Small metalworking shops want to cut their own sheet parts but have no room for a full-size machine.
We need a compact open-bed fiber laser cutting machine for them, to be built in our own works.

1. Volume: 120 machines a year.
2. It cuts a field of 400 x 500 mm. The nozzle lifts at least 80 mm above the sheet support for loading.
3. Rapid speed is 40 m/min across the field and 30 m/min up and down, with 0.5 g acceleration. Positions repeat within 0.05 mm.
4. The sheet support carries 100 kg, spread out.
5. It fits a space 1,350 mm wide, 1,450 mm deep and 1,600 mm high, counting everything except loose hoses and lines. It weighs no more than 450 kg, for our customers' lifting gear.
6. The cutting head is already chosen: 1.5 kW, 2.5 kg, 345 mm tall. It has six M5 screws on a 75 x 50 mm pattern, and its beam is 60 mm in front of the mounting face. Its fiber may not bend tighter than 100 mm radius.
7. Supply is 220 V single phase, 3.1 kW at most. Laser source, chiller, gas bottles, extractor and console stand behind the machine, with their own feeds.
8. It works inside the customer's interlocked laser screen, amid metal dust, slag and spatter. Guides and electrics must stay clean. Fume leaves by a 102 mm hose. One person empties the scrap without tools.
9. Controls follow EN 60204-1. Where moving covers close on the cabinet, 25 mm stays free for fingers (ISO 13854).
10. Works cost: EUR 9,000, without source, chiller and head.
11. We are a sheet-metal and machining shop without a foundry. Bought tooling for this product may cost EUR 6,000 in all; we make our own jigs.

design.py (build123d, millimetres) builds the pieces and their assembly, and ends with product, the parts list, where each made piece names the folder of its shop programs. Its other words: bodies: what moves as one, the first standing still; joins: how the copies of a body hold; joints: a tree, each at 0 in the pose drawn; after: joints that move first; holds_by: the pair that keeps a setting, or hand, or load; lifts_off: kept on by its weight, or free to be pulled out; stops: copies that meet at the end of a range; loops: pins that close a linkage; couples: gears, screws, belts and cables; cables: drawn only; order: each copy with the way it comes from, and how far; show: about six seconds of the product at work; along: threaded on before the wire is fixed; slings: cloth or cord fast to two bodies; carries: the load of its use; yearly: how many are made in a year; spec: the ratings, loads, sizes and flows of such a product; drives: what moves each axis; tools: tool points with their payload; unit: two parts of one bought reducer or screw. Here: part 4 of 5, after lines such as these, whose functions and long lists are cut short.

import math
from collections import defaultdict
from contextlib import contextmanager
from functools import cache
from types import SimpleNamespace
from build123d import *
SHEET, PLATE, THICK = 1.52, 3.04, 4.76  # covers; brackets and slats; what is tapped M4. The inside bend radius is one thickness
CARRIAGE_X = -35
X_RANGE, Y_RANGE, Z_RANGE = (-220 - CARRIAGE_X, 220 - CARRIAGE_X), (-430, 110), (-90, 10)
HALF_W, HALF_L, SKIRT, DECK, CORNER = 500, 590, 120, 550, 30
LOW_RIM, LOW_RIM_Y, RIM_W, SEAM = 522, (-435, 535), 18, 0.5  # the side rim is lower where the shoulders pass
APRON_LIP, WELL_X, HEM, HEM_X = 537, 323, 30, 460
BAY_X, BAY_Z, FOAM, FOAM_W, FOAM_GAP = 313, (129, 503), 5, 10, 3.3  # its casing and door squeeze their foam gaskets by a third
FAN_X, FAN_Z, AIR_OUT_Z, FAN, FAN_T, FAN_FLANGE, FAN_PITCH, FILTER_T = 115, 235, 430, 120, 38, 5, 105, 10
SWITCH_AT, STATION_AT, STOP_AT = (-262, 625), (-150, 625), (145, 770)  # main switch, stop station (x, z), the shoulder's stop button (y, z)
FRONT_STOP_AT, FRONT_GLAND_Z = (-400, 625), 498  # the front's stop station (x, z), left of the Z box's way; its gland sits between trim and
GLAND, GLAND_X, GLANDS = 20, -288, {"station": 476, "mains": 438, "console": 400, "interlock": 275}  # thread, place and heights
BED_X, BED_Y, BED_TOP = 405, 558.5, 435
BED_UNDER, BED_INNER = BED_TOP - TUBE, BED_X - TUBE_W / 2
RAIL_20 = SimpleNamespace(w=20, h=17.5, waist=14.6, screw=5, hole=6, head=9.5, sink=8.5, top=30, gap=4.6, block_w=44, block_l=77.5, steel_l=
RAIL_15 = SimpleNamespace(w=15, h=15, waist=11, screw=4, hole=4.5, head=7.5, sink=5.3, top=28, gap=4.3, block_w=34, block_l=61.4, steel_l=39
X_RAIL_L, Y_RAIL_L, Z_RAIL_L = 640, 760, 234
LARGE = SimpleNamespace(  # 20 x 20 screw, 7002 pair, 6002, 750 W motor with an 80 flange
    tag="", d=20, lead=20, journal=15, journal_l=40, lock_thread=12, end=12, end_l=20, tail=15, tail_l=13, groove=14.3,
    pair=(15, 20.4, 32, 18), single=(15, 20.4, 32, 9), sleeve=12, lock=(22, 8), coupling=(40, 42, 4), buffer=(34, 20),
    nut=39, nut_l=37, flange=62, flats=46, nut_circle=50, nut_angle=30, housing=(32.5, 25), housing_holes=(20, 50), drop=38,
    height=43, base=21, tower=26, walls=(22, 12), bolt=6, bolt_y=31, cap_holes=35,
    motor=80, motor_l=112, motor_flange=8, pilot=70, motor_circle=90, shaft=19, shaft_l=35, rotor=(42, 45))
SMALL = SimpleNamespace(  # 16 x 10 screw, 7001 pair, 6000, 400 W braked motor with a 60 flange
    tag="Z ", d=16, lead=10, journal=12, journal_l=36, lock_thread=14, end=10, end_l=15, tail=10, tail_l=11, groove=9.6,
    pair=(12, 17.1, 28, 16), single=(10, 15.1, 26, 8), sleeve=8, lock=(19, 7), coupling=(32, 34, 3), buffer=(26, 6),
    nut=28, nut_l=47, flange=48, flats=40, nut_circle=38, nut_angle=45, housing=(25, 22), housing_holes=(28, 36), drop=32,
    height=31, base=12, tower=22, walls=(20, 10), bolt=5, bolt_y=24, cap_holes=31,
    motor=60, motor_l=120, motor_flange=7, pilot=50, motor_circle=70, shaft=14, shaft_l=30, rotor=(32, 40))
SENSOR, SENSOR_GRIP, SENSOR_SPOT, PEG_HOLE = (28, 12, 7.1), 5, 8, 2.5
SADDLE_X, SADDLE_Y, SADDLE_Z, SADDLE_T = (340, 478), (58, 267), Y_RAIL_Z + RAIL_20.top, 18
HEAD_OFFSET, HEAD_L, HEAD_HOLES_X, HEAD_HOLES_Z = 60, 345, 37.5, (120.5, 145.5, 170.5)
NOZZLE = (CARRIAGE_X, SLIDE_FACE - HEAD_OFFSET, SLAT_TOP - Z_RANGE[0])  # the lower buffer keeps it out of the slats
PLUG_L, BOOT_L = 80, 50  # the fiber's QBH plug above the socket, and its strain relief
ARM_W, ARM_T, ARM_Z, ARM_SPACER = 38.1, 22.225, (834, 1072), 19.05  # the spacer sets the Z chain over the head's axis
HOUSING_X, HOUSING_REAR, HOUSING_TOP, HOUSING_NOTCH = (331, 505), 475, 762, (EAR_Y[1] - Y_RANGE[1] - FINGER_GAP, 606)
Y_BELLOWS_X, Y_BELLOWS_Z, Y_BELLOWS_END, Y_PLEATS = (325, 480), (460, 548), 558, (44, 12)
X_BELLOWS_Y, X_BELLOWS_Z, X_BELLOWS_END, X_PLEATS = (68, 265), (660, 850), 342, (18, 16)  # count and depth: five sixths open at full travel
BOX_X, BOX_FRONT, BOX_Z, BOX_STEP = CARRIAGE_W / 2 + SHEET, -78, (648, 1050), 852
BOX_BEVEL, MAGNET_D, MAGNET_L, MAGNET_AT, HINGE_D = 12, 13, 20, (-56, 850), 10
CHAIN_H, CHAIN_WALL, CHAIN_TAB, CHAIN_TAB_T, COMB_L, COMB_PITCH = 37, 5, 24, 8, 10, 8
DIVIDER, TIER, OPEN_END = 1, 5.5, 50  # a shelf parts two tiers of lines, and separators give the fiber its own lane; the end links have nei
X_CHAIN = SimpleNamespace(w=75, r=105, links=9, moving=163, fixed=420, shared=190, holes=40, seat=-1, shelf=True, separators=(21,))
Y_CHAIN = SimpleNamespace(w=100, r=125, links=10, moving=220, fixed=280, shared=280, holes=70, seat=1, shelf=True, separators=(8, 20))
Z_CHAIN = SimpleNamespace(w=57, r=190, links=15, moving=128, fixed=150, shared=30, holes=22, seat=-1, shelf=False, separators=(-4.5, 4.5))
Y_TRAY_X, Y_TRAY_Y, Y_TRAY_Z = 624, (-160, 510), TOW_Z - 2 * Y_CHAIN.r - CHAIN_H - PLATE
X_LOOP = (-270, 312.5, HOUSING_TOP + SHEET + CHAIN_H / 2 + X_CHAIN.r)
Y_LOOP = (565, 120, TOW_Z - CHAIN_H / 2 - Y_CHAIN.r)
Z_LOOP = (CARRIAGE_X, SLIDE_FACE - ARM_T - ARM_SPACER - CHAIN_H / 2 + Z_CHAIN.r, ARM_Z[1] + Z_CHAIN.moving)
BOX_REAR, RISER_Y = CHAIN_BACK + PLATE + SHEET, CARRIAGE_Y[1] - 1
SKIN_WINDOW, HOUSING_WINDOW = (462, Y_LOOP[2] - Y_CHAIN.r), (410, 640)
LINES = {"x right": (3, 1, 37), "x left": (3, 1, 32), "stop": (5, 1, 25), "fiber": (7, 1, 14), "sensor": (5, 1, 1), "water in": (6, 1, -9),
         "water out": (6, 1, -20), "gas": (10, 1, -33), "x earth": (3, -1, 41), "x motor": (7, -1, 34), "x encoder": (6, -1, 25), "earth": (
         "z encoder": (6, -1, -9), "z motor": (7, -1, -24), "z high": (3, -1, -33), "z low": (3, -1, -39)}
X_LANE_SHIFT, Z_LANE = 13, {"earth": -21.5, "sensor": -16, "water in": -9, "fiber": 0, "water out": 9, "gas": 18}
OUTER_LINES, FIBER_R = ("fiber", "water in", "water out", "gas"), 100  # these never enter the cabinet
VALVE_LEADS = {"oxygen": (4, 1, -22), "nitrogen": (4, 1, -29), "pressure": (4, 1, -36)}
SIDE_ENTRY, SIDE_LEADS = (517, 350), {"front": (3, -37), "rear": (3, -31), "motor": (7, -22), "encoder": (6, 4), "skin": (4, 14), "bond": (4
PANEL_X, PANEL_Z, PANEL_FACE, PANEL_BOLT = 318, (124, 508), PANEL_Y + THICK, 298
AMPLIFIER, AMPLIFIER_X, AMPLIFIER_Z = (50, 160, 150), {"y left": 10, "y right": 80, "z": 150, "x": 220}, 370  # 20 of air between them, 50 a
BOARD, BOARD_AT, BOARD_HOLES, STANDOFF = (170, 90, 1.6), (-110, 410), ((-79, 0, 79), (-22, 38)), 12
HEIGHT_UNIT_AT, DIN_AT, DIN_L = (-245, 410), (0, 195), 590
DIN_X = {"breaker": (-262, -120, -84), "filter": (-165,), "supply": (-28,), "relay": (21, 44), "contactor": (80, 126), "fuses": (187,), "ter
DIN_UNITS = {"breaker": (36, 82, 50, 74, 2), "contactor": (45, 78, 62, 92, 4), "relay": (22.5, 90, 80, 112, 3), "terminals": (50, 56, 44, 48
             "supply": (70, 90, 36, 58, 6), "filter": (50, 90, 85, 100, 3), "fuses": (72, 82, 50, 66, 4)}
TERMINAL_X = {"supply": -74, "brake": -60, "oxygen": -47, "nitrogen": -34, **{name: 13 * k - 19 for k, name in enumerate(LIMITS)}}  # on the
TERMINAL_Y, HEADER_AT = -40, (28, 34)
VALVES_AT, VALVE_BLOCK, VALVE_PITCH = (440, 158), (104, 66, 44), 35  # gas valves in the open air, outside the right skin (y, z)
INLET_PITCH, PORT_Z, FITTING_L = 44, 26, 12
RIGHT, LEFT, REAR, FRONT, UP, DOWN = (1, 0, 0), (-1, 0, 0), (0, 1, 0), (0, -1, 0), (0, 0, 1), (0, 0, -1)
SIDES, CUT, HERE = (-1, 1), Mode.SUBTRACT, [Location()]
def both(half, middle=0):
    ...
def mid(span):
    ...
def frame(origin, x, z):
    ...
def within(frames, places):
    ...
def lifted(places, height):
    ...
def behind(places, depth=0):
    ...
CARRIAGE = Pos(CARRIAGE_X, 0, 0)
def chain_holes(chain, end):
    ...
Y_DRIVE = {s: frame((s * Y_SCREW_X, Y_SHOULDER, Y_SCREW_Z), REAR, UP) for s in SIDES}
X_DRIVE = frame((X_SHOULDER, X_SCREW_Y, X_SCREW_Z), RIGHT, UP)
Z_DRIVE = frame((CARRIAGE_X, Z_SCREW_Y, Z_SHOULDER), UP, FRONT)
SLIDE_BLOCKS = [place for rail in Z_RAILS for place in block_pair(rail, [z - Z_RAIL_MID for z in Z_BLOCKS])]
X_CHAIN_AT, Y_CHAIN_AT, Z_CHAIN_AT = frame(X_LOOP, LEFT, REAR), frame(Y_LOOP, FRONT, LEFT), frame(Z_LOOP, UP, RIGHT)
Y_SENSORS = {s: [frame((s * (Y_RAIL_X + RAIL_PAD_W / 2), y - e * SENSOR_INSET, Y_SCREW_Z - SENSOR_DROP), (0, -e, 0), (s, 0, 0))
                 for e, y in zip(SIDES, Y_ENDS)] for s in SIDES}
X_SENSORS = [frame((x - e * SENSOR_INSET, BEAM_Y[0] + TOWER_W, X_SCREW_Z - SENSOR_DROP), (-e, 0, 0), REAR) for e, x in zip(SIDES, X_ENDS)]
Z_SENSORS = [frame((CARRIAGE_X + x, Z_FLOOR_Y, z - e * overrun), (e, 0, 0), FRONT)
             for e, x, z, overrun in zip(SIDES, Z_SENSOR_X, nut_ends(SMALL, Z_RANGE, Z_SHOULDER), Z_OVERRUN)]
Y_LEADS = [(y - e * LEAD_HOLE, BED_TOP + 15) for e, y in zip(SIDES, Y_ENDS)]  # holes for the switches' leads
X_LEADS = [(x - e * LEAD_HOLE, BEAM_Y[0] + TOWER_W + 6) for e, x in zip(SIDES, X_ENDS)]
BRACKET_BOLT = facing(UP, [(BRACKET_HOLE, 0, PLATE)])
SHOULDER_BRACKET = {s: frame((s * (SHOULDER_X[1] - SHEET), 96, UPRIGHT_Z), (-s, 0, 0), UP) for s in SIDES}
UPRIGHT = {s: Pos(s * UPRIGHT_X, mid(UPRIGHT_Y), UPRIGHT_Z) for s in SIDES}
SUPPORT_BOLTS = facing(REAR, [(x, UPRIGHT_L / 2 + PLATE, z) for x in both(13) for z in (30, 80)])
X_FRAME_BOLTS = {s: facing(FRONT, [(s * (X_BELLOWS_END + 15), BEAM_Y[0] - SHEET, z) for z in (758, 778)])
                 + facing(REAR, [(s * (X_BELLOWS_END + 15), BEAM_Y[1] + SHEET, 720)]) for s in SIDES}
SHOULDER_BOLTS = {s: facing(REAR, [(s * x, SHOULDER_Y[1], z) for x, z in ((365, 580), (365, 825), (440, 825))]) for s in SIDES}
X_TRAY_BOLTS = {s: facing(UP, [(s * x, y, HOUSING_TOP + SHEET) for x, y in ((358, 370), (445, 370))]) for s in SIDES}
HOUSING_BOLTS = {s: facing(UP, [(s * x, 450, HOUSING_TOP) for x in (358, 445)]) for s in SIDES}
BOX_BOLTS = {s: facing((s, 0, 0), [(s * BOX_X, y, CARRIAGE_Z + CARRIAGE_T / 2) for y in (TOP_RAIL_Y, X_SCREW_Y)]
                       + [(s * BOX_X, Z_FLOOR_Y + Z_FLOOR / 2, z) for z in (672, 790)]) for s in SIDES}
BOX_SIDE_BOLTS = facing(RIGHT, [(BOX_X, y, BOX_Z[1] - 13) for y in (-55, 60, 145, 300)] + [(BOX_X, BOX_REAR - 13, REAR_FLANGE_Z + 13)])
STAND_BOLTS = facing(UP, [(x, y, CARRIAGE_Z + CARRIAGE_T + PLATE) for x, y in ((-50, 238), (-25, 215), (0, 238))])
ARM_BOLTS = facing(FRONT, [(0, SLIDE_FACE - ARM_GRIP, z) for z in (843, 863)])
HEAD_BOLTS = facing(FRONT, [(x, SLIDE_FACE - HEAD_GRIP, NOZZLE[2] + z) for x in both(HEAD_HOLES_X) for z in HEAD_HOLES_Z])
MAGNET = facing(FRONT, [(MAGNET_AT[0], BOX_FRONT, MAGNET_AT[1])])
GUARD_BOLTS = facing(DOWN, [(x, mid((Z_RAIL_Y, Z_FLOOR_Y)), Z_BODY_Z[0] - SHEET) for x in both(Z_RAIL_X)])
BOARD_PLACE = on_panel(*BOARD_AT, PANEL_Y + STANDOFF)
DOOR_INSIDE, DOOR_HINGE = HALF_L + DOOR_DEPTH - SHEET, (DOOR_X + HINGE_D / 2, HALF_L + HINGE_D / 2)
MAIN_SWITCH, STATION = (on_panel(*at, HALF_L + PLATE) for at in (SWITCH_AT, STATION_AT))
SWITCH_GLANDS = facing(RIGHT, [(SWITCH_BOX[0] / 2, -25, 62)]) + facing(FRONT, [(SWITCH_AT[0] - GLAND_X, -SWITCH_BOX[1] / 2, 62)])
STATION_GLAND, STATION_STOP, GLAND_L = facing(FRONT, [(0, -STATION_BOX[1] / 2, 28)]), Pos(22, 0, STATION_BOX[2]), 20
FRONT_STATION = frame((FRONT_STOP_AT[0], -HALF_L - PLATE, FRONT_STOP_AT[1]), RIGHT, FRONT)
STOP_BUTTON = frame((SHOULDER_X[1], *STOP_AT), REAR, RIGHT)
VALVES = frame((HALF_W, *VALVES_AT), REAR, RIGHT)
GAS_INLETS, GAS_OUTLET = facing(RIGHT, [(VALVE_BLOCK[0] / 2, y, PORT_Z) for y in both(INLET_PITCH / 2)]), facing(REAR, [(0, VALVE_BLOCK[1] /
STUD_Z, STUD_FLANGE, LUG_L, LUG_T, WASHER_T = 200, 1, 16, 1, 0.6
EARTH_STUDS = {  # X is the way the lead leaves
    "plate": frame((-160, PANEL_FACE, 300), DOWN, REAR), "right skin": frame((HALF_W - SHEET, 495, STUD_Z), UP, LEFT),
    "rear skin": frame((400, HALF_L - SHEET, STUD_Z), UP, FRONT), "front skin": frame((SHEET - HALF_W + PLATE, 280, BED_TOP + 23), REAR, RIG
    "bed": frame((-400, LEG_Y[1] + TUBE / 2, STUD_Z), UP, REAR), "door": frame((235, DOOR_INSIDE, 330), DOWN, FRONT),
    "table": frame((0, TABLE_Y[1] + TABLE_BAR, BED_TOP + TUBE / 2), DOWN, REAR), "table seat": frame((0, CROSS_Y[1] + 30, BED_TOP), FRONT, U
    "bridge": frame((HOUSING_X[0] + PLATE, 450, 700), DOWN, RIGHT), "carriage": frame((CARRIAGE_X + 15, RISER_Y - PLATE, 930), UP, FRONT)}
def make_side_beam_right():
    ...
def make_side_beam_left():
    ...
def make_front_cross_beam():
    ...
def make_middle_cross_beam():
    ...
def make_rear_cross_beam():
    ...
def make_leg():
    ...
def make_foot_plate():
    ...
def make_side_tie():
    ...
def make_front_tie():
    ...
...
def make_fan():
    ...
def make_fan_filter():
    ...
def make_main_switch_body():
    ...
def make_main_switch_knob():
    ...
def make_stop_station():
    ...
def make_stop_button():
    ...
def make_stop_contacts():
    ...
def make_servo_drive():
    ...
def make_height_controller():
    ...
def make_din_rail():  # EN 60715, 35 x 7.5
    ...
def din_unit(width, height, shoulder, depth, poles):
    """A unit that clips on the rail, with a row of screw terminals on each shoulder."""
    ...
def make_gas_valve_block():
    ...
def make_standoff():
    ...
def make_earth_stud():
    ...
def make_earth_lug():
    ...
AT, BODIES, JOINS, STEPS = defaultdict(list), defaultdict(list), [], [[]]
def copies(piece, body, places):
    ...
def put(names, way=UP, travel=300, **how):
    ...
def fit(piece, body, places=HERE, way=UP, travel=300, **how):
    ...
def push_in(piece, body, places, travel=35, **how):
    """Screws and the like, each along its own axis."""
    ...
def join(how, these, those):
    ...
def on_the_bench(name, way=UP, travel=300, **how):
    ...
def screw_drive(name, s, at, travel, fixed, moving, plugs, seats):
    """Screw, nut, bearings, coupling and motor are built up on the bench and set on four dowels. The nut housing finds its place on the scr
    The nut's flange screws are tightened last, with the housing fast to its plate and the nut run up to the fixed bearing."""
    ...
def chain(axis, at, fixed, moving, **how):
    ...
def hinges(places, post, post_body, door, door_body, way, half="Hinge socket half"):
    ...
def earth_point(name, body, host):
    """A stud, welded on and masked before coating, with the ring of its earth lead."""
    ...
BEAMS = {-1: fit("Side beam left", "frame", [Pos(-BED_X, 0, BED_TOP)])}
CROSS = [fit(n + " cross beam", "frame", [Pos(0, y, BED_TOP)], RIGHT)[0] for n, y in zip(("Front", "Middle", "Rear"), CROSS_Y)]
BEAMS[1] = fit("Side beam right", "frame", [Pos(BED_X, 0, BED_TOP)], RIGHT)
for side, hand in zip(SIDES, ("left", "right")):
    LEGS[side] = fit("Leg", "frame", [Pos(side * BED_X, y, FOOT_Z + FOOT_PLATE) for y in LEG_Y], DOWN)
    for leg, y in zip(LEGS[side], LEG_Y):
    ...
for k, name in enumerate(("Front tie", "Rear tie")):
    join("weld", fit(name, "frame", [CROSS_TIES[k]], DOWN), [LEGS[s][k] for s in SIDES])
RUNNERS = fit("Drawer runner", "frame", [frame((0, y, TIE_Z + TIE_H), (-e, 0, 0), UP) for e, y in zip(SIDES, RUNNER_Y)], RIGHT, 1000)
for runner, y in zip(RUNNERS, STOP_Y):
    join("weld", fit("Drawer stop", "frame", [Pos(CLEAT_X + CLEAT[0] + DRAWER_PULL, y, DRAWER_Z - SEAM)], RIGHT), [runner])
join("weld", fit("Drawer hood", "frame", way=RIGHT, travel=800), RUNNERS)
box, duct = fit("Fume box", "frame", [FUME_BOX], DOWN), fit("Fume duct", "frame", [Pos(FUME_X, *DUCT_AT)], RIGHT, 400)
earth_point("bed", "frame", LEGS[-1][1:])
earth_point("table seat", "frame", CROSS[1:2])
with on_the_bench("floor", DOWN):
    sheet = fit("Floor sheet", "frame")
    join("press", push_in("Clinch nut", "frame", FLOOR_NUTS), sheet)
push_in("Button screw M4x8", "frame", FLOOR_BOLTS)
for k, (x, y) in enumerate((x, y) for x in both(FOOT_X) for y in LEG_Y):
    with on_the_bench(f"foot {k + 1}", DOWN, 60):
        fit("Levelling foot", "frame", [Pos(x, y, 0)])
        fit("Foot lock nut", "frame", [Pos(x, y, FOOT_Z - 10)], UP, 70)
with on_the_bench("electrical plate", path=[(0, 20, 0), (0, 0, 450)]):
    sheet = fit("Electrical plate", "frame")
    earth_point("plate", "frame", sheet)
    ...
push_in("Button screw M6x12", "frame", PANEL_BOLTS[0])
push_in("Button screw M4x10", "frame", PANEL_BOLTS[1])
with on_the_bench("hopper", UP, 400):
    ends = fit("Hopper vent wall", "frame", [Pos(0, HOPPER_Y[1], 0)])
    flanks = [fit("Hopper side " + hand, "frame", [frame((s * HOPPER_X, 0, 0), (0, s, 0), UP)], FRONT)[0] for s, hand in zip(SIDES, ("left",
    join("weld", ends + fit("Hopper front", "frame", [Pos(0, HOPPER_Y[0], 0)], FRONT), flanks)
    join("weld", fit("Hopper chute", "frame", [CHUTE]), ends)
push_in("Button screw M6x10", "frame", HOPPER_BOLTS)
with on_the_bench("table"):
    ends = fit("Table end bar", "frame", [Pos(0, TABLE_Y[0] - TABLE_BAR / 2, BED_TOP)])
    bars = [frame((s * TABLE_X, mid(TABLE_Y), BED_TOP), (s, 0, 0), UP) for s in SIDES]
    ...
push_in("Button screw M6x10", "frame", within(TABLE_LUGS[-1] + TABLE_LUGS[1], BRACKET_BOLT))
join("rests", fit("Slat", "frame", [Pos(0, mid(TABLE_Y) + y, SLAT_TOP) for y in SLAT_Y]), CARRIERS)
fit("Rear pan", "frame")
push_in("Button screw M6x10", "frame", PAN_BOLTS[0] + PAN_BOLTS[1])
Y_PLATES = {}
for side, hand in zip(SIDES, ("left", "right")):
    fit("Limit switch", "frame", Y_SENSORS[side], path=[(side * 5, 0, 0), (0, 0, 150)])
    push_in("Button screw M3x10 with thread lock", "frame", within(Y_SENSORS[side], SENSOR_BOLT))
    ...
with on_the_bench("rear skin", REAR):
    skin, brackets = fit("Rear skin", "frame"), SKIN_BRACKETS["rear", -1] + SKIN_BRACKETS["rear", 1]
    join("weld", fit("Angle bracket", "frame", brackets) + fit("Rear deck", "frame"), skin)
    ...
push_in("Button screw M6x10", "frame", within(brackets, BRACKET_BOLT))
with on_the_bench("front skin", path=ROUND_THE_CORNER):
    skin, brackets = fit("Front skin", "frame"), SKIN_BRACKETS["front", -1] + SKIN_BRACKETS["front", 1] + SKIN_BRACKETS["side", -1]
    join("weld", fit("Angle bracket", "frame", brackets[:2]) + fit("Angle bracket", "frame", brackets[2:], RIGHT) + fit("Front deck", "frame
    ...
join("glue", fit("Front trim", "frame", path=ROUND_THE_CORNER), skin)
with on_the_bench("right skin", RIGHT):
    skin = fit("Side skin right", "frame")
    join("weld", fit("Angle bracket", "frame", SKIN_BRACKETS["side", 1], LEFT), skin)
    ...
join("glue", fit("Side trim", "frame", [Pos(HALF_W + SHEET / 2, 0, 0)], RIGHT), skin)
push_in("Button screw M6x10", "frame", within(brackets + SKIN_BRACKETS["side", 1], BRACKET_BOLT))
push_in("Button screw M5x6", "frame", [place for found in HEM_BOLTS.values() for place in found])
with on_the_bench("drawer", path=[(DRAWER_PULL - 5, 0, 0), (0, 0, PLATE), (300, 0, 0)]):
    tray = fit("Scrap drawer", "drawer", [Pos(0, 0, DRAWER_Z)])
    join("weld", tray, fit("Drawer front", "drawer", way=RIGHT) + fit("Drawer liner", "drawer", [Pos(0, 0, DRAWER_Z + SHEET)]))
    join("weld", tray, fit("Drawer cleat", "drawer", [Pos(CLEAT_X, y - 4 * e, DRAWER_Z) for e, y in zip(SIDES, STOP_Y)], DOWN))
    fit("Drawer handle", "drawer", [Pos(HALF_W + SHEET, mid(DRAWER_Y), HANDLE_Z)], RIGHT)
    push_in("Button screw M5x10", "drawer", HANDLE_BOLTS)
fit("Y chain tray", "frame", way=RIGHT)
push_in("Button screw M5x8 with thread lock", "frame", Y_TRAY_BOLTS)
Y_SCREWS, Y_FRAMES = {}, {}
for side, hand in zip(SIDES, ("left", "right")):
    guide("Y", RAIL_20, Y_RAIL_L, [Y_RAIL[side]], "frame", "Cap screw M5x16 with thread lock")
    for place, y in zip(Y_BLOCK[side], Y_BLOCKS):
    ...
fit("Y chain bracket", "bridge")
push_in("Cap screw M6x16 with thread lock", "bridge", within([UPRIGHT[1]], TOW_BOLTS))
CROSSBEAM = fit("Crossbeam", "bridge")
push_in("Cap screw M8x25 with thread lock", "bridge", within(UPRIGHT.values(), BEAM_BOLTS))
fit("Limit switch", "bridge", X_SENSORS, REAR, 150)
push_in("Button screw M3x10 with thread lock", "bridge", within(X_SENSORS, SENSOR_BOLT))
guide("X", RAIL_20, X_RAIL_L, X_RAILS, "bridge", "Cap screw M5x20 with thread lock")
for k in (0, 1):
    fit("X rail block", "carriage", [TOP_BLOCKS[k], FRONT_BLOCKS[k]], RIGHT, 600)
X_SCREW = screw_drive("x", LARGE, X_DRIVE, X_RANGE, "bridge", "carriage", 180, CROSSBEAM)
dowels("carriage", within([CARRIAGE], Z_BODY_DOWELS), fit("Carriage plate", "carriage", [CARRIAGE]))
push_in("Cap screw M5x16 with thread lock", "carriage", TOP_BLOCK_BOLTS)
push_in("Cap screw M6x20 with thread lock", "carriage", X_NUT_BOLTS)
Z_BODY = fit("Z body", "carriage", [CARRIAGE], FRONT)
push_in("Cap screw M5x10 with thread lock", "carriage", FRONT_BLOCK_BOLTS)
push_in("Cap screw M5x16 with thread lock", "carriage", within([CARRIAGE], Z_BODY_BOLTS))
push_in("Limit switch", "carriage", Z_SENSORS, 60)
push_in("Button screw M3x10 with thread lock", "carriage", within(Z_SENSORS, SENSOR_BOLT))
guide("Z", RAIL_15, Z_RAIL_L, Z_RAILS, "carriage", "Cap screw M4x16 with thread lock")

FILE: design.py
for pair in (SLIDE_BLOCKS[::2], SLIDE_BLOCKS[1::2]):
    fit("Z rail block", "slide", pair)
Z_SCREW = screw_drive("z", SMALL, Z_DRIVE, Z_RANGE, "carriage", "slide", 180, Z_BODY)
fit("Z slide", "slide", [CARRIAGE], FRONT)
push_in("Cap screw M4x12 with thread lock", "slide", SLIDE_BLOCK_BOLTS)
push_in("Cap screw M5x16 with thread lock", "slide", Z_NUT_BOLTS)
fit("Z chain arm", "slide", [CARRIAGE], FRONT)
push_in("Cap screw M6x20 with thread lock", "slide", within([CARRIAGE], ARM_BOLTS))
put([copies(n, "slide", [Pos(*NOZZLE)])[0] for n in ("Cutting head", "Fiber socket", "Focus dial", "Window drawer", "Ceramic ring", "Nozzle")], FRONT)
push_in("Cap screw M5x16 with thread lock", "slide", within([CARRIAGE], HEAD_BOLTS), 120)
with on_the_bench("chain stand"):
    earth_point("carriage", "carriage", fit("Chain stand", "carriage", [CARRIAGE]))
push_in("Cap screw M6x16 with thread lock", "carriage", within([CARRIAGE], STAND_BOLTS))

# ---- Covers, bellows and chains
with on_the_bench("Z box", UP, 450):
    hood = fit("Z box hood", "carriage", [CARRIAGE])
    join("press", push_in("Clinch nut", "carriage", within([CARRIAGE], behind(BOX_SIDE_BOLTS, 2 * SHEET))), hood)
    push_in("Door magnet", "carriage", within([CARRIAGE], MAGNET))
    push_in("Button screw M4x8 with thread lock", "carriage", within([CARRIAGE], behind(MAGNET, SHEET)))
    with on_the_bench("Z box side", path=[(0, 0, 5), (0, -30, 0), (200, 0, 0)]):
        flank = fit("Z box side", "carriage", [CARRIAGE])
        door = fit("Z box door", "Z door", [frame((CARRIAGE_X, BOX_FRONT - MAGNET_L, mid(BOX_Z)), RIGHT, REAR)], FRONT)
        Z_HINGES = [Pos(CARRIAGE_X + BOX_X + HINGE_D / 2, BOX_FRONT - SEAM / 2, z) for z in (BOX_Z[0] + 70, BOX_Z[1] - 70)]
        hinges(Z_HINGES, flank, "carriage", door, "Z door", RIGHT, "Z hinge socket half")
    push_in("Button screw M5x6 with thread lock", "carriage", within([CARRIAGE], BOX_SIDE_BOLTS))
push_in("Button screw M4x8 with thread lock", "carriage", within([CARRIAGE], BOX_BOLTS[-1] + BOX_BOLTS[1]))
fit("Spatter guard", "carriage", [CARRIAGE], path=[(0, 0, -50), (0, -300, 0)])
push_in("Button screw M4x8 with thread lock", "carriage", within([CARRIAGE], GUARD_BOLTS))
BELLOWS = []

for side, hand in zip(SIDES, ("left", "right")):
    for end, name in zip(SIDES, ("Y bellows front", "Y bellows rear")):
        cover = fit(name, "bridge", [frame((side * mid(Y_BELLOWS_X), SADDLE_Y[end > 0] + end * PLATE, 0), (0, end, 0), UP)], UP, 450)
        join("glue", cover, Y_PLATES[side, end] + Y_FRAMES[side, end])  # hook-and-loop tape, which pulls off for service
        BELLOWS.append([cover[0], "frame", "bridge"])
    plate = fit("X end frame " + hand, "bridge")
    push_in("Button screw M4x8 with thread lock", "bridge", X_FRAME_BOLTS[side], 12)
    cover = fit("X bellows " + hand, "carriage", [Pos(CARRIAGE_X + BOX_X if side > 0 else -X_BELLOWS_END, 0, 0)], UP, 450)
    join("glue", cover, plate + (flank if side > 0 else hood))  # hook-and-loop tape
    BELLOWS.append([cover[0], "bridge", "carriage"])
    with on_the_bench(hand + " tray support", REAR):
        sheet = fit("Tray support " + hand, "bridge")
        if side > 0:
            earth_point("bridge", "bridge", sheet)
        seats = SHOULDER_BOLTS[side] + HOUSING_BOLTS[side] + lifted(X_TRAY_BOLTS[side], -SHEET)
        join("press", push_in("Clinch nut", "bridge", behind(seats, SHEET + PLATE)), sheet)
    push_in("Cap screw M6x16 with thread lock", "bridge", within([UPRIGHT[side]], SUPPORT_BOLTS))
    with on_the_bench(hand + " shoulder", UP, 400):
        join("weld", fit("Shoulder cover " + hand, "bridge"), fit("Shoulder bracket", "bridge", [SHOULDER_BRACKET[side]], DOWN))
        if side > 0:
            push_in("Emergency stop button", "bridge", [STOP_BUTTON])
            fit("Emergency stop contacts", "bridge", [STOP_BUTTON], LEFT, 60)
    push_in("Button screw M5x8 with thread lock", "bridge", SHOULDER_BOLTS[side])
    push_in("Cap screw M6x16 with thread lock", "bridge", within([SHOULDER_BRACKET[side]], BRACKET_BOLT), path=[(0, 0, 40), (-side * 200, 0, 0)])
PAST_THE_SCREWS = [(0, 5, 0), (0, 0, 400)]
fit("Rear housing left", "bridge", path=PAST_THE_SCREWS)
with on_the_bench("right housing", path=PAST_THE_SCREWS):
    sheet = fit("Rear housing right", "bridge")
    join("weld", fit("Cable hood", "bridge", way=RIGHT), sheet)
    join("snap", push_in("Edge grommet", "bridge", [frame((HOUSING_X[1] - SHEET, *HOUSING_WINDOW), REAR, RIGHT)]), sheet)
fit("X chain tray", "bridge", way=REAR)
push_in("Button screw M5x10 with thread lock", "bridge", X_TRAY_BOLTS[-1] + X_TRAY_BOLTS[1])
push_in("Button screw M5x8 with thread lock", "bridge", HOUSING_BOLTS[-1] + HOUSING_BOLTS[1])
chain("Y", Y_CHAIN_AT, "frame", "bridge", path=[(0, -Y_CHAIN.moving - 15, 0), (0, 0, 60), (200, 0, 0)])
push_in("Button screw M5x10 with thread lock", "frame", lifted(within([Y_CHAIN_AT], chain_holes(Y_CHAIN, "fixed")), PLATE))
push_in("Button screw M5x12 with thread lock", "bridge", lifted(within([Y_CHAIN_AT], chain_holes(Y_CHAIN, "moving")), THICK))
chain("X", X_CHAIN_AT, "bridge", "carriage", path=[(-60, 0, 0), (0, 0, 47), (0, 250, 0)])
push_in("Button screw M5x8 with thread lock", "bridge", lifted(within([X_CHAIN_AT], chain_holes(X_CHAIN, "fixed")), SHEET))
fit("Button screw M5x10 with thread lock", "carriage", lifted(within([X_CHAIN_AT], chain_holes(X_CHAIN, "moving")), PLATE), path=[(0, 0, -145), (0, 200, 0)])
chain("Z", Z_CHAIN_AT, "carriage", "slide", way=UP, travel=100)
push_in("Button screw M5x12 with thread lock", "carriage", lifted(within([Z_CHAIN_AT], chain_holes(Z_CHAIN, "fixed")), PLATE + SHEET))
fit("Z chain spacer", "slide", [CARRIAGE], path=[(0, 0, 10), (100, 0, 0)])
push_in("Cap screw M5x50 with thread lock", "slide", lifted(within([Z_CHAIN_AT], chain_holes(Z_CHAIN, "moving")), ARM_T + ARM_SPACER), 60)


# ======== Cables and hoses
# The fiber bends to 100 at its fixed corners, and to 110, 130 and 190 in the X, Y and Z chains: the source is ordered with a cable rated for 100 in motion
# Ties and ducts are left out

CABLES = []
POWER, SIGNAL, CORD, EARTH, CONTROL = "orange rubber", "green rubber", "black rubber", "#9acd32 plastic", "red plastic"
SHEATH = {"motor": POWER, "encoder": SIGNAL, "earth": EARTH, "in": "blue plastic", "out": "blue plastic", "fiber": "yellow plastic", "gas": "white plastic"}
CORE = {0.75: 2.4, 1.5: 3, 4: 4.2}  # mm2: diameter
OUTSIDE, ENTRY_X, GATHER_Z = HALF_L + 60, BAY_X - 16, 330
PLUG_Y, PLUG_Z = PANEL_FACE + AMPLIFIER[2] + 10, {"motor": AMPLIFIER_Z - 45, "encoder": AMPLIFIER_Z - 10, "bus": AMPLIFIER_Z + 25}
BRIDGE_LINES = {"x right": (493, 378), "x left": (488, 384), "stop": (482, 392), "x encoder": (475, 404), "x motor": (466, 416), "x earth": (None, 450)}  # in the housing


def run(body, radius, *corners):
    """A way along straight lines with round corners."""
    points = [Vector(c) for c in corners]
    ways = [(b - a).normalized() for a, b in zip(points, points[1:])]
    stations = [(points[0], ways[0])]
    for p, a, b in zip(points[1:], ways, ways[1:]):
        tangent = radius * math.tan(math.radians(a.get_angle(b)) / 2)
        stations += [(p - a * tangent, a), (p + b * tangent, b)]
    return [(body, tuple(p), tuple(way)) for p, way in [*stations, (points[-1], ways[-1])]]


def cable(d, finish, way):
    kept = [b for a, b in zip([None, *way], way) if not a or math.dist(a[1], b[1]) > 0.5]
    CABLES.append({"d": d, "finish": finish, "through": [[body, [round(v, 2) for v in p], [round(v, 4) for v in along]] for body, p, along in kept]})


def bend(d):
    return 3 * d + 1


def lead(d, finish, *corners):
    cable(d, finish, run("frame", bend(d), *corners))


def jumper(d, finish, a, b, z):
    lead(d, finish, a, (*a[:2], z), (*b[:2], z), b)


def mains_pair(section, a, b, z):
    for y, finish in zip(both(2.5), ("brown plastic", "#6fa8dc plastic")):
        jumper(CORE[section], finish, (a[0], a[1] + y, a[2]), (b[0], b[1] + y, b[2]), z)


def point(place, x, y, z):
    return tuple((place * Pos(x, y, z)).position)


def motor_plug(at, s, turn, kind):
    return point(at * Rot(turn, 0, 0), plug_x(s)[kind == "encoder"], 0, s.motor / 2 + 13)


def terminal(name):
    return point(BOARD_PLACE, TERMINAL_X[name], TERMINAL_Y, BOARD[2] + 2.2)


def din(kind, number, end, offset=0, depth=30):
    """A screw terminal on the lower (-1) or upper (1) face of a unit on the DIN rail."""
    return DIN_X[kind][number] + offset, PANEL_FACE + depth, DIN_AT[1] + end * DIN_UNITS[kind][1] / 2


def drive_terminal(axis, end, offset, depth):
    return AMPLIFIER_X[axis] + offset, PANEL_FACE + depth, AMPLIFIER_Z + end * (AMPLIFIER[1] / 2 - 11)


def height_unit(offset):
    return HEIGHT_UNIT_AT[0] + offset, PANEL_FACE + 20, HEIGHT_UNIT_AT[1] - 62


def earth_terminal(number, end=1):
    return din("terminals", 1, end, 21 - 6 * number, 20 if end > 0 else 38)


def lug(name):
    return point(EARTH_STUDS[name], LUG_L, 0, STUD_FLANGE + 2.5)


def from_drive(axis, kind, y, z):
    """From a plug on a servo drive, round the row of drives, to an entry in the casing's side."""
    x, level, side = AMPLIFIER_X[axis] - 6, PLUG_Z[kind], -1 if axis == "y left" else 1
    out = {"z": 8, "y right": 16}.get(axis, 0)
    beside, clear = side * (ENTRY_X - 39 + out), PLUG_Y + 22 + out
    return [(x, PLUG_Y, level), (x, clear, level), (beside, clear, level), (beside, y, level), (side * ENTRY_X, y, z)]


def from_gland(name, y, outside=OUTSIDE):
    return [(GLAND_X, outside, GLANDS[name]), (GLAND_X, y, GLANDS[name])]


def round_chain(at, chain, body, lane, tier=0):
    r = chain.r + tier * TIER
    return [(body, point(at, x * r, y * r, lane), tuple(Plane(at).y_dir * x - Plane(at).x_dir * y)) for x, y in ((0, -1), (1, 0), (0, 1))]


def bay_way(name, y, z):
    """From the line's source until it heads for the entry and the window in the right skin."""
    kind = name.split()[-1]
    if kind in PLUG_Z:
        return from_drive(name[0], kind, y, z)
    if kind == "stop":
        start = din("relay", 0, 1, -7, y - PANEL_FACE)
        return [start, (start[0], y, z)]
    if kind == "earth":
        start = earth_terminal(1 + (name == "earth"))
        return [start, (*start[:2], z), (start[0], y, z)]
    start = terminal(name) if name in TERMINAL_X else height_unit(10 if name == "sensor" else 0)
    return [start, (*start[:2], GATHER_Z), (start[0], y, GATHER_Z), (start[0], y, z)]


def frame_way(name):
    """On to the tray, and round the Y chain."""
    d, tier, lane = LINES[name]
    x, y, z, end = Y_LOOP[0] - lane, SKIN_WINDOW[0] - lane, SKIN_WINDOW[1] - tier * TIER, Y_LOOP[1] + Y_CHAIN.fixed
    if name == "gas":
        port = point(VALVES * GAS_OUTLET[0], 0, 0, FITTING_L)
        corners = [port, (*port[:2], port[2] + bend(d)), (port[0], Y_TRAY_Y[1] + 50, port[2] + bend(d)), (x, Y_TRAY_Y[1] + 50, z)]
    elif name in OUTER_LINES:
        corners = [(x, OUTSIDE, z)]
    elif name == "sensor":  # it passes under the fiber
        corners = [*bay_way(name, y, z), (HALF_W + 10, y, z), (x, y, z - 10), (x, end + CHAIN_TAB + COMB_L + 4, z)]
    else:
        corners = [*bay_way(name, y, z), (x, y, z)]
    return run("frame", bend(d), *corners, (x, end, z)) + round_chain(Y_CHAIN_AT, Y_CHAIN, "bridge", lane, tier)


def y_chain_top(name):
    _, tier, lane = LINES[name]
    return Y_LOOP[0] - lane, Y_LOOP[1], Y_LOOP[2] + Y_CHAIN.r + tier * TIER


def x_chain_top(name):
    _, tier, lane = LINES[name]
    return X_LOOP[0], X_LOOP[1] + X_LANE_SHIFT + lane, X_LOOP[2] + X_CHAIN.r + tier * TIER


def carriage_way(name):
    """Up through the cable hood, in at the tray's open end, and round the X chain."""
    (x, start, top), y, tier = y_chain_top(name), x_chain_top(name)[1], LINES[name][1]
    low, end = X_LOOP[2] - X_CHAIN.r - tier * TIER, X_LOOP[0] + X_CHAIN.fixed
    radius, rear, knee = (FIBER_R, HOUSING_REAR - 5.5, 700) if name == "fiber" else (60, HOUSING_REAR - 17 - tier * TIER, low - 52)
    return (run("bridge", radius, (x, start, top), (x, rear, top), (x, rear, knee), (x, y, low + 10), (end + 50, y, low), (end, y, low))
            + round_chain(X_CHAIN_AT, X_CHAIN, "carriage", y - X_LOOP[1], tier))


def x_axis_way(name):
    """In at the window of the right housing, and forward into the shoulder."""
    (lane, start, top), (x, y), z, kind = y_chain_top(name), BRIDGE_LINES[name], HOUSING_WINDOW[1], name.split()[-1]
    if kind == "earth":
        last = [(*lug("bridge")[:2], z), lug("bridge")]
    elif kind == "stop":
        last = [(x, y, z), (x, STOP_AT[0], z), point(STOP_BUTTON, 0, -19, -24)]
    elif kind in PLUG_Z:
        plug = motor_plug(X_DRIVE, LARGE, 180, kind)
        last = [(x, y, z), (x, plug[1], z), (*plug[:2], plug[2] - 30), plug]
    else:  # through the hollow of the crossbeam
        k = int(kind == "right")
        end, level = point(X_SENSORS[k], SENSOR[0] / 2, 0, 4.5), 708 + 12 * k
        last = [(x, y, z), (x, end[1], z), (x, end[1], level), (X_LEADS[k][0], end[1], level), (X_LEADS[k][0], *end[1:]), end]
    return run("bridge", bend(LINES[name][0]), (lane, start, top), (lane, y, top), (lane, y, z), *last)


def z_axis_way(name):
    (start, y, z), kind = x_chain_top(name), name.split()[-1]
    if kind == "earth":
        end = lug("carriage")
        last = [(end[0], y, z), (*end[:2], z), end]
    elif kind in PLUG_Z:
        x, end = CARRIAGE_X - 14 * (kind == "motor"), motor_plug(Z_DRIVE, SMALL, 180, kind)
        last = [(x, y, z), (x, RISER_Y - 10, z), (end[0], end[1] + 40, end[2]), end]
    else:  # down beside the motor mount
        k = int(kind == "high")
        x, end = CARRIAGE_X - 37 + 4 * k, point(Z_SENSORS[k], (0.5 - k) * SENSOR[0], 0, 3.5)
        last = [(x, y, z), (x, end[1], z), (x, *end[1:]), end]
    return run("carriage", bend(LINES[name][0]), (start, y, z), *last)


HEAD_PORTS = {"sensor": SENSOR_PORT, "earth": (-56, -19, 238), "water in": (-WATER_PORT[0], *WATER_PORT[1:]), "fiber": (0, 0, HEAD_L + PLUG_L + BOOT_L),
              "water out": WATER_PORT, "gas": GAS_PORT}


def head_way(name):
    """Over the Z chain, and down to the head; the fiber runs straight into its plug."""
    (start, y, z), x, port = x_chain_top(name), CARRIAGE_X + Z_LANE[name], point(Pos(*NOZZLE), *HEAD_PORTS[name])
    rear, front, mouth, radius = Z_LOOP[1] + Z_CHAIN.r, Z_LOOP[1] - Z_CHAIN.r, Z_LOOP[2] - Z_CHAIN.fixed, bend(LINES[name][0])
    near = rear - 14 + LINES[name][0] / 2  # the others enter in front of the fiber's bend
    first, last = [(start, y, z), (x, y, z), (x, near, mouth - 16), (x, near, mouth + 20)], [(x, front, ARM_Z[1] - 2), (*port[:2], ARM_Z[1] - 110)]
    if name == "earth":
        first[:2] = [lug("carriage"), (*lug("carriage")[:2], mouth - 25), (x, near, mouth - 25)]
        del first[3]
    if name == "fiber":
        first, last, radius = first[:2], [], FIBER_R
    return (run("carriage", radius, *first, (x, rear, Z_LOOP[2] - 60), (x, rear, Z_LOOP[2] - 50)) + round_chain(Z_CHAIN_AT, Z_CHAIN, "slide", Z_LANE[name])
            + run("slide", radius, (x, front, Z_LOOP[2]), *last, port))


for name, (d, _, _) in LINES.items():
    last = x_axis_way(name) if name in BRIDGE_LINES else carriage_way(name) + (head_way(name) if name in Z_LANE and name != "earth" else z_axis_way(name))
    cable(d, SHEATH.get(name.split()[-1], CORD), frame_way(name) + last)
cable(LINES["earth"][0], EARTH, head_way("earth"))

for side, hand in zip(SIDES, ("y left", "y right")):
    for kind in ("motor", "encoder"):  # up beside the bed, and under the bellows' guide
        plug = motor_plug(Y_DRIVE[side], LARGE, -90 * side, kind)
        rise = [(side * x, plug[1], z) for x, z in ((BED_INNER - 4.5, SIDE_ENTRY[1]), (BED_INNER - 4.5, BED_TOP - 3), (346, 452), (346, plug[2]))]
        lead(SIDE_LEADS[kind][0], SHEATH[kind], *from_drive(hand, kind, plug[1], SIDE_ENTRY[1]), *rise, plug)
    for k, kind in enumerate(("front", "rear")):  # on the right over the drives; then through the rail pad
        start, end, (y, z) = terminal(f"{hand} {kind}"), point(Y_SENSORS[side][k], SENSOR[0] / 2, 0, 5.5), Y_LEADS[k]
        x, entry, low = side * (WELL_X + 7 + 5 * k), SIDE_ENTRY[0] + SIDE_LEADS[kind][1], SIDE_ENTRY[1]
        over = [(start[0], entry, BAY_Z[1] - 10), (ENTRY_X, entry, BAY_Z[1] - 10), (ENTRY_X, entry, low)] * (side > 0)
        lead(3, CORD, start, (*start[:2], low), (start[0], entry, low), *over, (x, entry, low), (x, entry, z), (x, y, z), (end[0], y, z), (end[0], y, end[2]), end)

for inlet in GAS_INLETS:  # oxygen and nitrogen
    port = point(VALVES * inlet, 0, 0, FITTING_L)
    lead(LINES["gas"][0], SHEATH["gas"], (port[0], OUTSIDE, port[2]), port)
for k, (name, (d, tier, lane)) in enumerate(VALVE_LEADS.items()):  # down between skin and tray
    y, z, under, coil = SKIN_WINDOW[0] - lane, SKIN_WINDOW[1] - tier * TIER, Y_TRAY_Z - 13, point(VALVES, VALVE_PITCH * (k - 1), 18, 69)
    lead(d, CORD, *bay_way(name, y, z), (HALF_W + 15, y, z), (HALF_W + 15, y, under), (*coil[:2], under), coil)

# Mains: main switch, breaker, filter, contactors, fuses and drives; control supplies and fans
OVER_RAIL, UNDER_RAIL, OVER_DRIVES = DIN_AT[1] + 59, DIN_AT[1] - 59, AMPLIFIER_Z + 85
DRIVE_PAIRS = list(zip(AMPLIFIER_X, list(AMPLIFIER_X)[1:]))
MAINS_IN, MAINS_OUT = (point(MAIN_SWITCH * gland, 0, 0, GLAND_L) for gland in SWITCH_GLANDS)
lead(12, CORD, (MAINS_IN[0] - 45, MAINS_IN[1], SKIRT), (MAINS_IN[0] - 45, *MAINS_IN[1:]), MAINS_IN)
for d, finish, end in ((12, CORD, din("breaker", 0, 1)), (CORE[4], EARTH, earth_terminal(7))):  # the third core leaves the sheath for the earth terminals
    cable(d, finish, run("frame", bend(12), MAINS_OUT, *from_gland("mains", 460, MAINS_OUT[1]), (GLAND_X, 460, 335), (*end[:2], 275), end))
mains_pair(4, din("breaker", 0, -1, 0, 22), din("filter", 0, -1, 0, 22), UNDER_RAIL)
mains_pair(4, din("filter", 0, 1, 0, 13), din("contactor", 0, 1, 0, 13), OVER_RAIL)
mains_pair(4, din("contactor", 0, -1, 0, 22), din("contactor", 1, -1, 0, 22), UNDER_RAIL)
mains_pair(4, din("contactor", 1, 1, 0, 13), din("terminals", 0, 1, -15, 13), OVER_RAIL)
mains_pair(4, din("terminals", 0, -1, -15, 22), din("fuses", 0, -1, 0, 22), UNDER_RAIL)
for k, axis in enumerate(AMPLIFIER_X):
    mains_pair(1.5, din("fuses", 0, 1, 18 * k - 27), drive_terminal(axis, -1, 20, 66), OVER_RAIL + 8 + 5 * k)
mains_pair(4, din("filter", 0, 1, 5), din("breaker", 1, 1, -5), OVER_RAIL)
mains_pair(4, din("breaker", 1, 1, 5), din("breaker", 2, 1), OVER_RAIL)
mains_pair(0.75, din("breaker", 1, -1, 0, 22), din("supply", 0, -1, 0, 22), UNDER_RAIL)
mains_pair(0.75, din("breaker", 1, -1, 0, 34), din("terminals", 0, -1, 15, 34), UNDER_RAIL)
mains_pair(0.75, din("terminals", 0, 1, 15, 34), drive_terminal("x", -1, 15, 92), OVER_RAIL)
for a, b in DRIVE_PAIRS:  # control supply and safe torque off, from drive to drive
    mains_pair(0.75, drive_terminal(a, 1, 15, 66), drive_terminal(b, 1, -15, 66), OVER_DRIVES)
    jumper(4, CONTROL, drive_terminal(a, 1, 15, 130), drive_terminal(b, 1, -15, 130), OVER_DRIVES)


def door_lead(d, finish, start, y, *on_the_door):
    """Along the bay's floor, and up beside the hinges, where it twists."""
    x, z = on_the_door[0][0], UNDER_RAIL
    cable(d, finish, run("frame", bend(d), start, (*start[:2], z), (start[0], y, z), (x, y, z), (x, HALF_L - 10, z), (x, HALF_L - 10, z + 25))
          + run("rear door", bend(d), *on_the_door))


FAN_LEAD = (DOOR_INSIDE - FAN_T + 2.5, FAN_Z + 45)
door_lead(5.5, CORD, din("breaker", 2, -1, 0, 44), 524, *[(x, FAN_LEAD[0], z) for x, z in ((243, FAN_LEAD[1] - 20), (243, FAN_LEAD[1]), (FAN_X + FAN / 2, FAN_LEAD[1]))])
cable(5.5, CORD, run("rear door", 0, *[(x, *FAN_LEAD) for x in both(FAN_X - FAN / 2)]))

# Earth: a lead from the earth terminals to each stud, and a strap from the bed to the table
for k, (name, side, kind) in enumerate((("right skin", 1, "skin"), ("rear skin", 1, "bond"), ("front skin", -1, "bond"), ("bed", -1, "skin")), 3):
    start, end, y, (low, high) = earth_terminal(k), lug(name), SIDE_ENTRY[0] + SIDE_LEADS[kind][1], (OVER_RAIL - 10, SIDE_ENTRY[1])
    hop = [(side * x, y, z) for x, z in ((ENTRY_X - 1, low), (ENTRY_X - 1, high), (BAY_X + 16, high), (BAY_X + 16, low))]
    last = [(*end[:2], low)]
    if name == "front skin":  # along the left wall, and up behind the bracket
        last = [(end[0], y, low), (end[0], end[1] + 24, low), (end[0], end[1] + 24, end[2])]
    lead(4, EARTH, start, (*start[:2], low), (start[0], y, low), *hop, *last, end)
jumper(4, EARTH, earth_terminal(0), lug("plate"), OVER_RAIL + 14)
lead(4, EARTH, lug("table seat"), (*lug("table")[:2], lug("table seat")[2]), lug("table"))
door_lead(4, EARTH, earth_terminal(0, -1), 530, *[point(EARTH_STUDS["door"], x, 0, z) for x, z in ((70, 23), (60, 23), (28, 3.5))], lug("door"))

# 24 V, stop circuit and control
for k in (0, 1):
    jumper(4, CONTROL, din("supply", 0, 1, 15, 24 + 7 * k), din("relay", k, 1, 0, 24 + 7 * k), OVER_RAIL)
    jumper(3, CONTROL, din("relay", 0, -1, 0, 42 + 4 * k), din("contactor", k, -1, 0, 42 + 4 * k), UNDER_RAIL)  # coils
    jumper(3, CONTROL, din("relay", 0, -1, 0, 52 + 4 * k), din("contactor", k, -1, 16, 52 + 4 * k), UNDER_RAIL)  # mirror contacts
jumper(4, CONTROL, din("relay", 0, -1, -3, 70), din("relay", 1, -1, 3, 70), UNDER_RAIL)
jumper(4, CONTROL, din("supply", 0, 1, -27, 24), height_unit(30), GATHER_Z - 15)
jumper(4, CONTROL, din("relay", 1, 1, 0, 40), terminal("supply"), OVER_RAIL + 18)
jumper(4, CONTROL, din("relay", 1, 1, 7, 66), drive_terminal("y right", -1, 0, 92), OVER_RAIL + 18)  # safe torque off
STATION_OUT, STATION_IN, SCREEN_IN = point(STATION * STATION_GLAND[0], 0, 0, GLAND_L), din("relay", 0, 1, 0, 74), din("relay", 1, 1, -3, 74)
lead(7, CORD, STATION_OUT, (*STATION_OUT[:2], DECK - 22), (GLAND_X, OUTSIDE - 10, DECK - 22), *from_gland("station", 545, OUTSIDE - 10),
     (-40, 545, GLANDS["station"]), (-40, 545, OVER_RAIL + 14), (*STATION_IN[:2], OVER_RAIL + 14), STATION_IN)
FRONT_OUT, FRONT_IN = point(FRONT_STATION * STATION_GLAND[0], 0, 0, GLAND_L), din("relay", 0, 1, -7.75, 70)
SIDE_Y, UNDER_BED = SIDE_ENTRY[0] + SIDE_LEADS["stop"][1], SIDE_ENTRY[1] - 50
lead(7, CORD, FRONT_OUT, (*FRONT_OUT[:2], FRONT_OUT[2] - 11),  # in at the front, along the left skin, and under the side beam to the bay
     (FRONT_OUT[0], 10 - OUTSIDE, DECK - 15), (FRONT_OUT[0], 10 - OUTSIDE, FRONT_GLAND_Z), (FRONT_OUT[0], 23 - HALF_L, FRONT_GLAND_Z),
     (FRONT_OUT[0], 23 - HALF_L, UNDER_BED), (17 - HALF_W, 23 - HALF_L, UNDER_BED), (17 - HALF_W, SIDE_Y, UNDER_BED),
     (4.5 - BED_INNER, SIDE_Y, UNDER_BED), (4.5 - BED_INNER, SIDE_Y, SIDE_ENTRY[1]), (-55, SIDE_Y, SIDE_ENTRY[1]),
     (-55, SIDE_Y, OVER_RAIL + 14), (*FRONT_IN[:2], OVER_RAIL + 14), FRONT_IN)
lead(7, "grey rubber", *from_gland("interlock", 556), (SCREEN_IN[0], 556, GLANDS["interlock"]), (*SCREEN_IN[:2], GLANDS["interlock"]), SCREEN_IN)
lead(7, "grey rubber", *from_gland("console", 520), *[(HEIGHT_UNIT_AT[0] - 17, y, GLANDS["console"]) for y in (480, PANEL_FACE + 40)])
HEADER = point(BOARD_PLACE, *HEADER_AT, BOARD[2])
cable(1, "grey plastic", run("frame", 8, HEADER, (HEADER[0], PANEL_FACE + 32, HEADER[2]), (HEIGHT_UNIT_AT[0] + 45, PANEL_FACE + 32, HEADER[2])))  # 26-way ribbon
BUS = [(HEIGHT_UNIT_AT[0], PANEL_FACE + 40), *[(x - 6, PLUG_Y) for x in AMPLIFIER_X.values()]]
for (a, y), (b, _) in zip(BUS, BUS[1:]):
    lead(5, SIGNAL, *[(*p, PLUG_Z["bus"]) for p in ((a + 4, y), (a + 4, PLUG_Y + 25), (b - 4, PLUG_Y + 25), (b - 4, PLUG_Y))])
BRAKE_IN = (AMPLIFIER_X["z"] - 6, PLUG_Y - 5, PLUG_Z["motor"] - 14)  # the brake's pair runs on in the Z motor's cable
lead(3, CORD, *bay_way("brake", BRAKE_IN[1], SKIN_WINDOW[1]), (*BRAKE_IN[:2], SKIN_WINDOW[1]), BRAKE_IN)


def placed(name, piece):
    return [place * piece for place in AT[name]]


if __name__ == "__main__":
    assembly = Compound(children=[
        *placed("Side beam left", make_side_beam_left()),  # Side beam left
        *placed("Side beam right", make_side_beam_right()),  # Side beam right
        *placed("Front cross beam", make_front_cross_beam()),  # Front cross beam
        *placed("Middle cross beam", make_middle_cross_beam()),  # Middle cross beam
        *placed("Rear cross beam", make_rear_cross_beam()),  # Rear cross beam
        *placed("Leg", make_leg()),  # Leg
        *placed("Foot plate", make_foot_plate()),  # Foot plate
        *placed("Side tie", make_side_tie()),  # Side tie
        *placed("Front tie", make_front_tie()),  # Front tie
        *placed("Rear tie", make_rear_tie()),  # Rear tie
        *placed("Rail pad left", make_rail_pad_left()),  # Rail pad left
        *placed("Rail pad right", make_rail_pad_right()),  # Rail pad right
        *placed("Motor pad", make_motor_pad()),  # Motor pad
        *placed("Support pad", make_support_pad()),  # Support pad
        *placed("Drawer runner", make_drawer_runner()),  # Drawer runner
        *placed("Drawer hood", make_drawer_hood()),  # Drawer hood
        *placed("Drawer stop", make_drawer_stop()),  # Drawer stop
        *placed("Fume box", make_fume_box()),  # Fume box
        *placed("Fume duct", make_fume_duct()),  # Fume duct
        *placed("Table side bar", make_table_side_bar()),  # Table side bar
        *placed("Table end bar", make_table_end_bar()),  # Table end bar
        *placed("Slat carrier", make_slat_carrier()),  # Slat carrier
        *placed("Slat", make_slat()),  # Slat
        *placed("Hopper front", make_hopper_front()),  # Hopper front

        *placed("Hopper side left", make_hopper_side_left()),  # Hopper side left
        *placed("Hopper side right", make_hopper_side_right()),  # Hopper side right
        *placed("Hopper vent wall", make_hopper_vent_wall()),  # Hopper vent wall
        *placed("Hopper chute", make_hopper_chute()),  # Hopper chute
        *placed("Rear pan", make_rear_pan()),  # Rear pan
        *placed("Scrap drawer", make_scrap_drawer()),  # Scrap drawer
        *placed("Drawer front", make_drawer_front()),  # Drawer front
        *placed("Drawer liner", make_drawer_liner()),  # Drawer liner
        *placed("Drawer cleat", make_drawer_stop()),  # Drawer cleat
        *placed("Angle bracket", make_angle_bracket()),  # Angle bracket
        *placed("Front skin", make_front_skin()),  # Front skin
        *placed("Rear skin", make_rear_skin()),  # Rear skin
        *placed("Side skin right", make_side_skin_right()),  # Side skin right
        *placed("Front deck", make_front_deck()),  # Front deck
        *placed("Rear deck", make_rear_deck()),  # Rear deck
        *placed("Floor sheet", make_floor_sheet()),  # Floor sheet
        *placed("Rear door", make_rear_door()),  # Rear door
        *placed("Bay casing", make_bay_casing()),  # Bay casing
        *placed("Bay floor", make_bay_floor()),  # Bay floor
        *placed("Switch plate", make_switch_plate()),  # Switch plate
        *placed("Front stop plate", make_front_stop_plate()),  # Front stop plate
        *placed("Front trim", make_front_trim()),  # Front trim
        *placed("Side trim", make_side_trim()),  # Side trim
        *placed("Electrical plate", make_electrical_plate()),  # Electrical plate
        *placed("Terminal board", make_terminal_board()),  # Terminal board
        *placed("Motor mount", make_motor_mount()),  # Motor mount
        *placed("Z motor mount", make_z_motor_mount()),  # Z motor mount
        *placed("Bearing cap", make_bearing_cap()),  # Bearing cap
        *placed("Z bearing cap", make_z_bearing_cap()),  # Z bearing cap
        *placed("End support", make_end_support()),  # End support
        *placed("Z end support", make_z_end_support()),  # Z end support
        *placed("Upright", make_upright()),  # Upright
        *placed("Nut housing", make_nut_housing()),  # Nut housing
        *placed("Z nut housing", make_z_nut_housing()),  # Z nut housing
        *placed("Y chain bracket", make_y_chain_bracket()),  # Y chain bracket
        *placed("Spacer sleeve", make_spacer_sleeve()),  # Spacer sleeve
        *placed("Z spacer sleeve", make_z_spacer_sleeve()),  # Z spacer sleeve
        *placed("Saddle left", make_saddle_left()),  # Saddle left
        *placed("Saddle right", make_saddle_right()),  # Saddle right
        *placed("Carriage plate", make_carriage_plate()),  # Carriage plate
        *placed("Z body", make_z_body()),  # Z body
        *placed("Z slide", make_z_slide()),  # Z slide
        *placed("Z chain arm", make_z_chain_arm()),  # Z chain arm
        *placed("Z chain spacer", make_z_chain_spacer()),  # Z chain spacer
        *placed("Crossbeam", make_crossbeam()),  # Crossbeam
        *placed("Tray support left", make_tray_support_left()),  # Tray support left
        *placed("Tray support right", make_tray_support_right()),  # Tray support right
        *placed("Rear housing left", make_rear_housing_left()),  # Rear housing left
        *placed("Rear housing right", make_rear_housing_right()),  # Rear housing right
        *placed("Cable hood", make_cable_hood()),  # Cable hood
        *placed("Chain stand", make_chain_stand()),  # Chain stand
        *placed("Z box hood", make_z_box_hood()),  # Z box hood
        *placed("Z box side", make_z_box_side()),  # Z box side
        *placed("Shoulder cover left", make_shoulder_cover_left()),  # Shoulder cover left
        *placed("Shoulder cover right", make_shoulder_cover_right()),  # Shoulder cover right
        *placed("Z box door", make_z_box_door()),  # Z box door
        *placed("Spatter guard", make_spatter_guard()),  # Spatter guard
        *placed("X chain tray", make_x_chain_tray()),  # X chain tray
        *placed("Y chain tray", make_y_chain_tray()),  # Y chain tray
        *placed("Y end plate", make_y_end_plate()),  # Y end plate
        *placed("Bellows guide", make_bellows_guide()),  # Bellows guide
        *placed("Y end frame", make_y_end_frame()),  # Y end frame
        *placed("X end frame left", make_x_end_frame_left()),  # X end frame left
        *placed("X end frame right", make_x_end_frame_right()),  # X end frame right
        *placed("X rail", profile_rail(RAIL_20, X_RAIL_L)),  # X rail
        *placed("X rail block", rail_block(RAIL_20)),  # X rail block
        *placed("X ball screw", ball_screw(LARGE, X_RANGE)),  # X ball screw
        *placed("X ball nut", ball_nut(LARGE)),  # X ball nut
        *placed("X cable chain run", chain_run(X_CHAIN)),  # X cable chain run
        *placed("X cable chain loop", chain_loop(X_CHAIN)),  # X cable chain loop
        *placed("Y rail", profile_rail(RAIL_20, Y_RAIL_L)),  # Y rail
        *placed("Y rail block", rail_block(RAIL_20)),  # Y rail block
        *placed("Y ball screw", ball_screw(LARGE, Y_RANGE)),  # Y ball screw
        *placed("Y ball nut", ball_nut(LARGE)),  # Y ball nut
        *placed("Y cable chain run", chain_run(Y_CHAIN)),  # Y cable chain run
        *placed("Y cable chain loop", chain_loop(Y_CHAIN)),  # Y cable chain loop
        *placed("Z rail", profile_rail(RAIL_15, Z_RAIL_L)),  # Z rail
        *placed("Z rail block", rail_block(RAIL_15)),  # Z rail block
        *placed("Z ball screw", ball_screw(SMALL, Z_RANGE)),  # Z ball screw
        *placed("Z ball nut", ball_nut(SMALL)),  # Z ball nut
        *placed("Z cable chain run", chain_run(Z_CHAIN)),  # Z cable chain run
        *placed("Z cable chain loop", chain_loop(Z_CHAIN)),  # Z cable chain loop
        *placed("Servo motor", servo_motor(LARGE)),  # Servo motor
        *placed("Servo rotor", servo_rotor(LARGE)),  # Servo rotor
        *placed("Coupling", coupling(LARGE)),  # Coupling
        *placed("Fixed bearing inner", inner_ring(LARGE.pair)),  # Fixed bearing inner
        *placed("Fixed bearing outer", outer_ring(LARGE.pair)),  # Fixed bearing outer
        *placed("Floating bearing inner", inner_ring(LARGE.single)),  # Floating bearing inner
        *placed("Floating bearing outer", outer_ring(LARGE.single)),  # Floating bearing outer
        *placed("Bearing lock nut", hexagon_nut(LARGE.journal, *LARGE.lock)),  # Bearing lock nut
        *placed("Circlip", circlip(LARGE)),  # Circlip
        *placed("Buffer", buffer_ring(LARGE)),  # Buffer
        *placed("Z servo motor", servo_motor(SMALL)),  # Z servo motor
        *placed("Z servo rotor", servo_rotor(SMALL)),  # Z servo rotor
        *placed("Z coupling", coupling(SMALL)),  # Z coupling
        *placed("Z fixed bearing inner", inner_ring(SMALL.pair)),  # Z fixed bearing inner
        *placed("Z fixed bearing outer", outer_ring(SMALL.pair)),  # Z fixed bearing outer
        *placed("Z floating bearing inner", inner_ring(SMALL.single)),  # Z floating bearing inner
        *placed("Z floating bearing outer", outer_ring(SMALL.single)),  # Z floating bearing outer
        *placed("Z bearing lock nut", hexagon_nut(SMALL.journal, *SMALL.lock)),  # Z bearing lock nut
        *placed("Z circlip", circlip(SMALL)),  # Z circlip
        *placed("Z buffer", buffer_ring(SMALL)),  # Z buffer
        *placed("Y bellows front", y_bellows(-1)),  # Y bellows front
        *placed("Y bellows rear", y_bellows(1)),  # Y bellows rear
        *placed("X bellows left", x_bellows(-1)),  # X bellows left
        *placed("X bellows right", x_bellows(1)),  # X bellows right
        *placed("Cutting head", make_cutting_head()),  # Cutting head
        *placed("Fiber socket", make_fiber_socket()),  # Fiber socket
        *placed("Focus dial", make_focus_dial()),  # Focus dial
        *placed("Window drawer", make_window_drawer()),  # Window drawer
        *placed("Ceramic ring", make_ceramic_ring()),  # Ceramic ring
        *placed("Nozzle", make_nozzle()),  # Nozzle
        *placed("Limit switch", make_limit_switch()),  # Limit switch
        *placed("Levelling foot", make_levelling_foot()),  # Levelling foot
        *placed("Hinge pin half", make_hinge_pin_half()),  # Hinge pin half
        *placed("Hinge socket half", make_hinge_socket_half()),  # Hinge socket half
        *placed("Door magnet", make_door_magnet()),  # Door magnet
        *placed("Cam lock barrel", make_cam_lock_barrel()),  # Cam lock barrel
        *placed("Cam lock plug", make_cam_lock_plug()),  # Cam lock plug
        *placed("Cam lock cam", make_cam_lock_cam()),  # Cam lock cam
        *placed("Drawer handle", make_drawer_handle()),  # Drawer handle
        *placed("Edge grommet", make_edge_grommet()),  # Edge grommet
        *placed("Fan", make_fan()),  # Fan
        *placed("Main switch body", make_main_switch_body()),  # Main switch body
        *placed("Main switch knob", make_main_switch_knob()),  # Main switch knob
        *placed("Servo drive", make_servo_drive()),  # Servo drive
        *placed("Height controller", make_height_controller()),  # Height controller
        *placed("Stay track", make_stay_track()),  # Stay track
        *placed("Stay arm", make_stay_arm()),  # Stay arm
        *placed("Stay bracket", make_stay_bracket()),  # Stay bracket
        *placed("Bay gasket", make_bay_gasket()),  # Bay gasket
        *placed("Door gasket", make_door_gasket()),  # Door gasket
        *placed("Chain cable entry", make_chain_cable_entry()),  # Chain cable entry
        *placed("Side cable entry", make_side_cable_entry()),  # Side cable entry
        *placed("Stop station", make_stop_station()),  # Stop station
        *placed("Stop station button", make_stop_button()),  # Stop station button
        *placed("Fan filter", make_fan_filter()),  # Fan filter
        *placed("Earth stud", make_earth_stud()),  # Earth stud
        *placed("DIN rail", make_din_rail()),  # DIN rail
        *placed("Gas valve block", make_gas_valve_block()),  # Gas valve block
        *placed("Standoff", make_standoff()),  # Standoff
        *placed("Earth lug", make_earth_lug()),  # Earth lug
        *placed("Clinch nut", make_clinch_nut()),  # Clinch nut
        *placed("Dowel", make_dowel()),  # Dowel
        *placed("Z servo drive", make_servo_drive()),  # Z servo drive
        *placed("Emergency stop button", make_stop_button()),  # Emergency stop button
        *placed("Emergency stop contacts", make_stop_contacts()),  # Emergency stop contacts
        *placed("Main breaker", din_unit(*DIN_UNITS["breaker"])),  # Main breaker
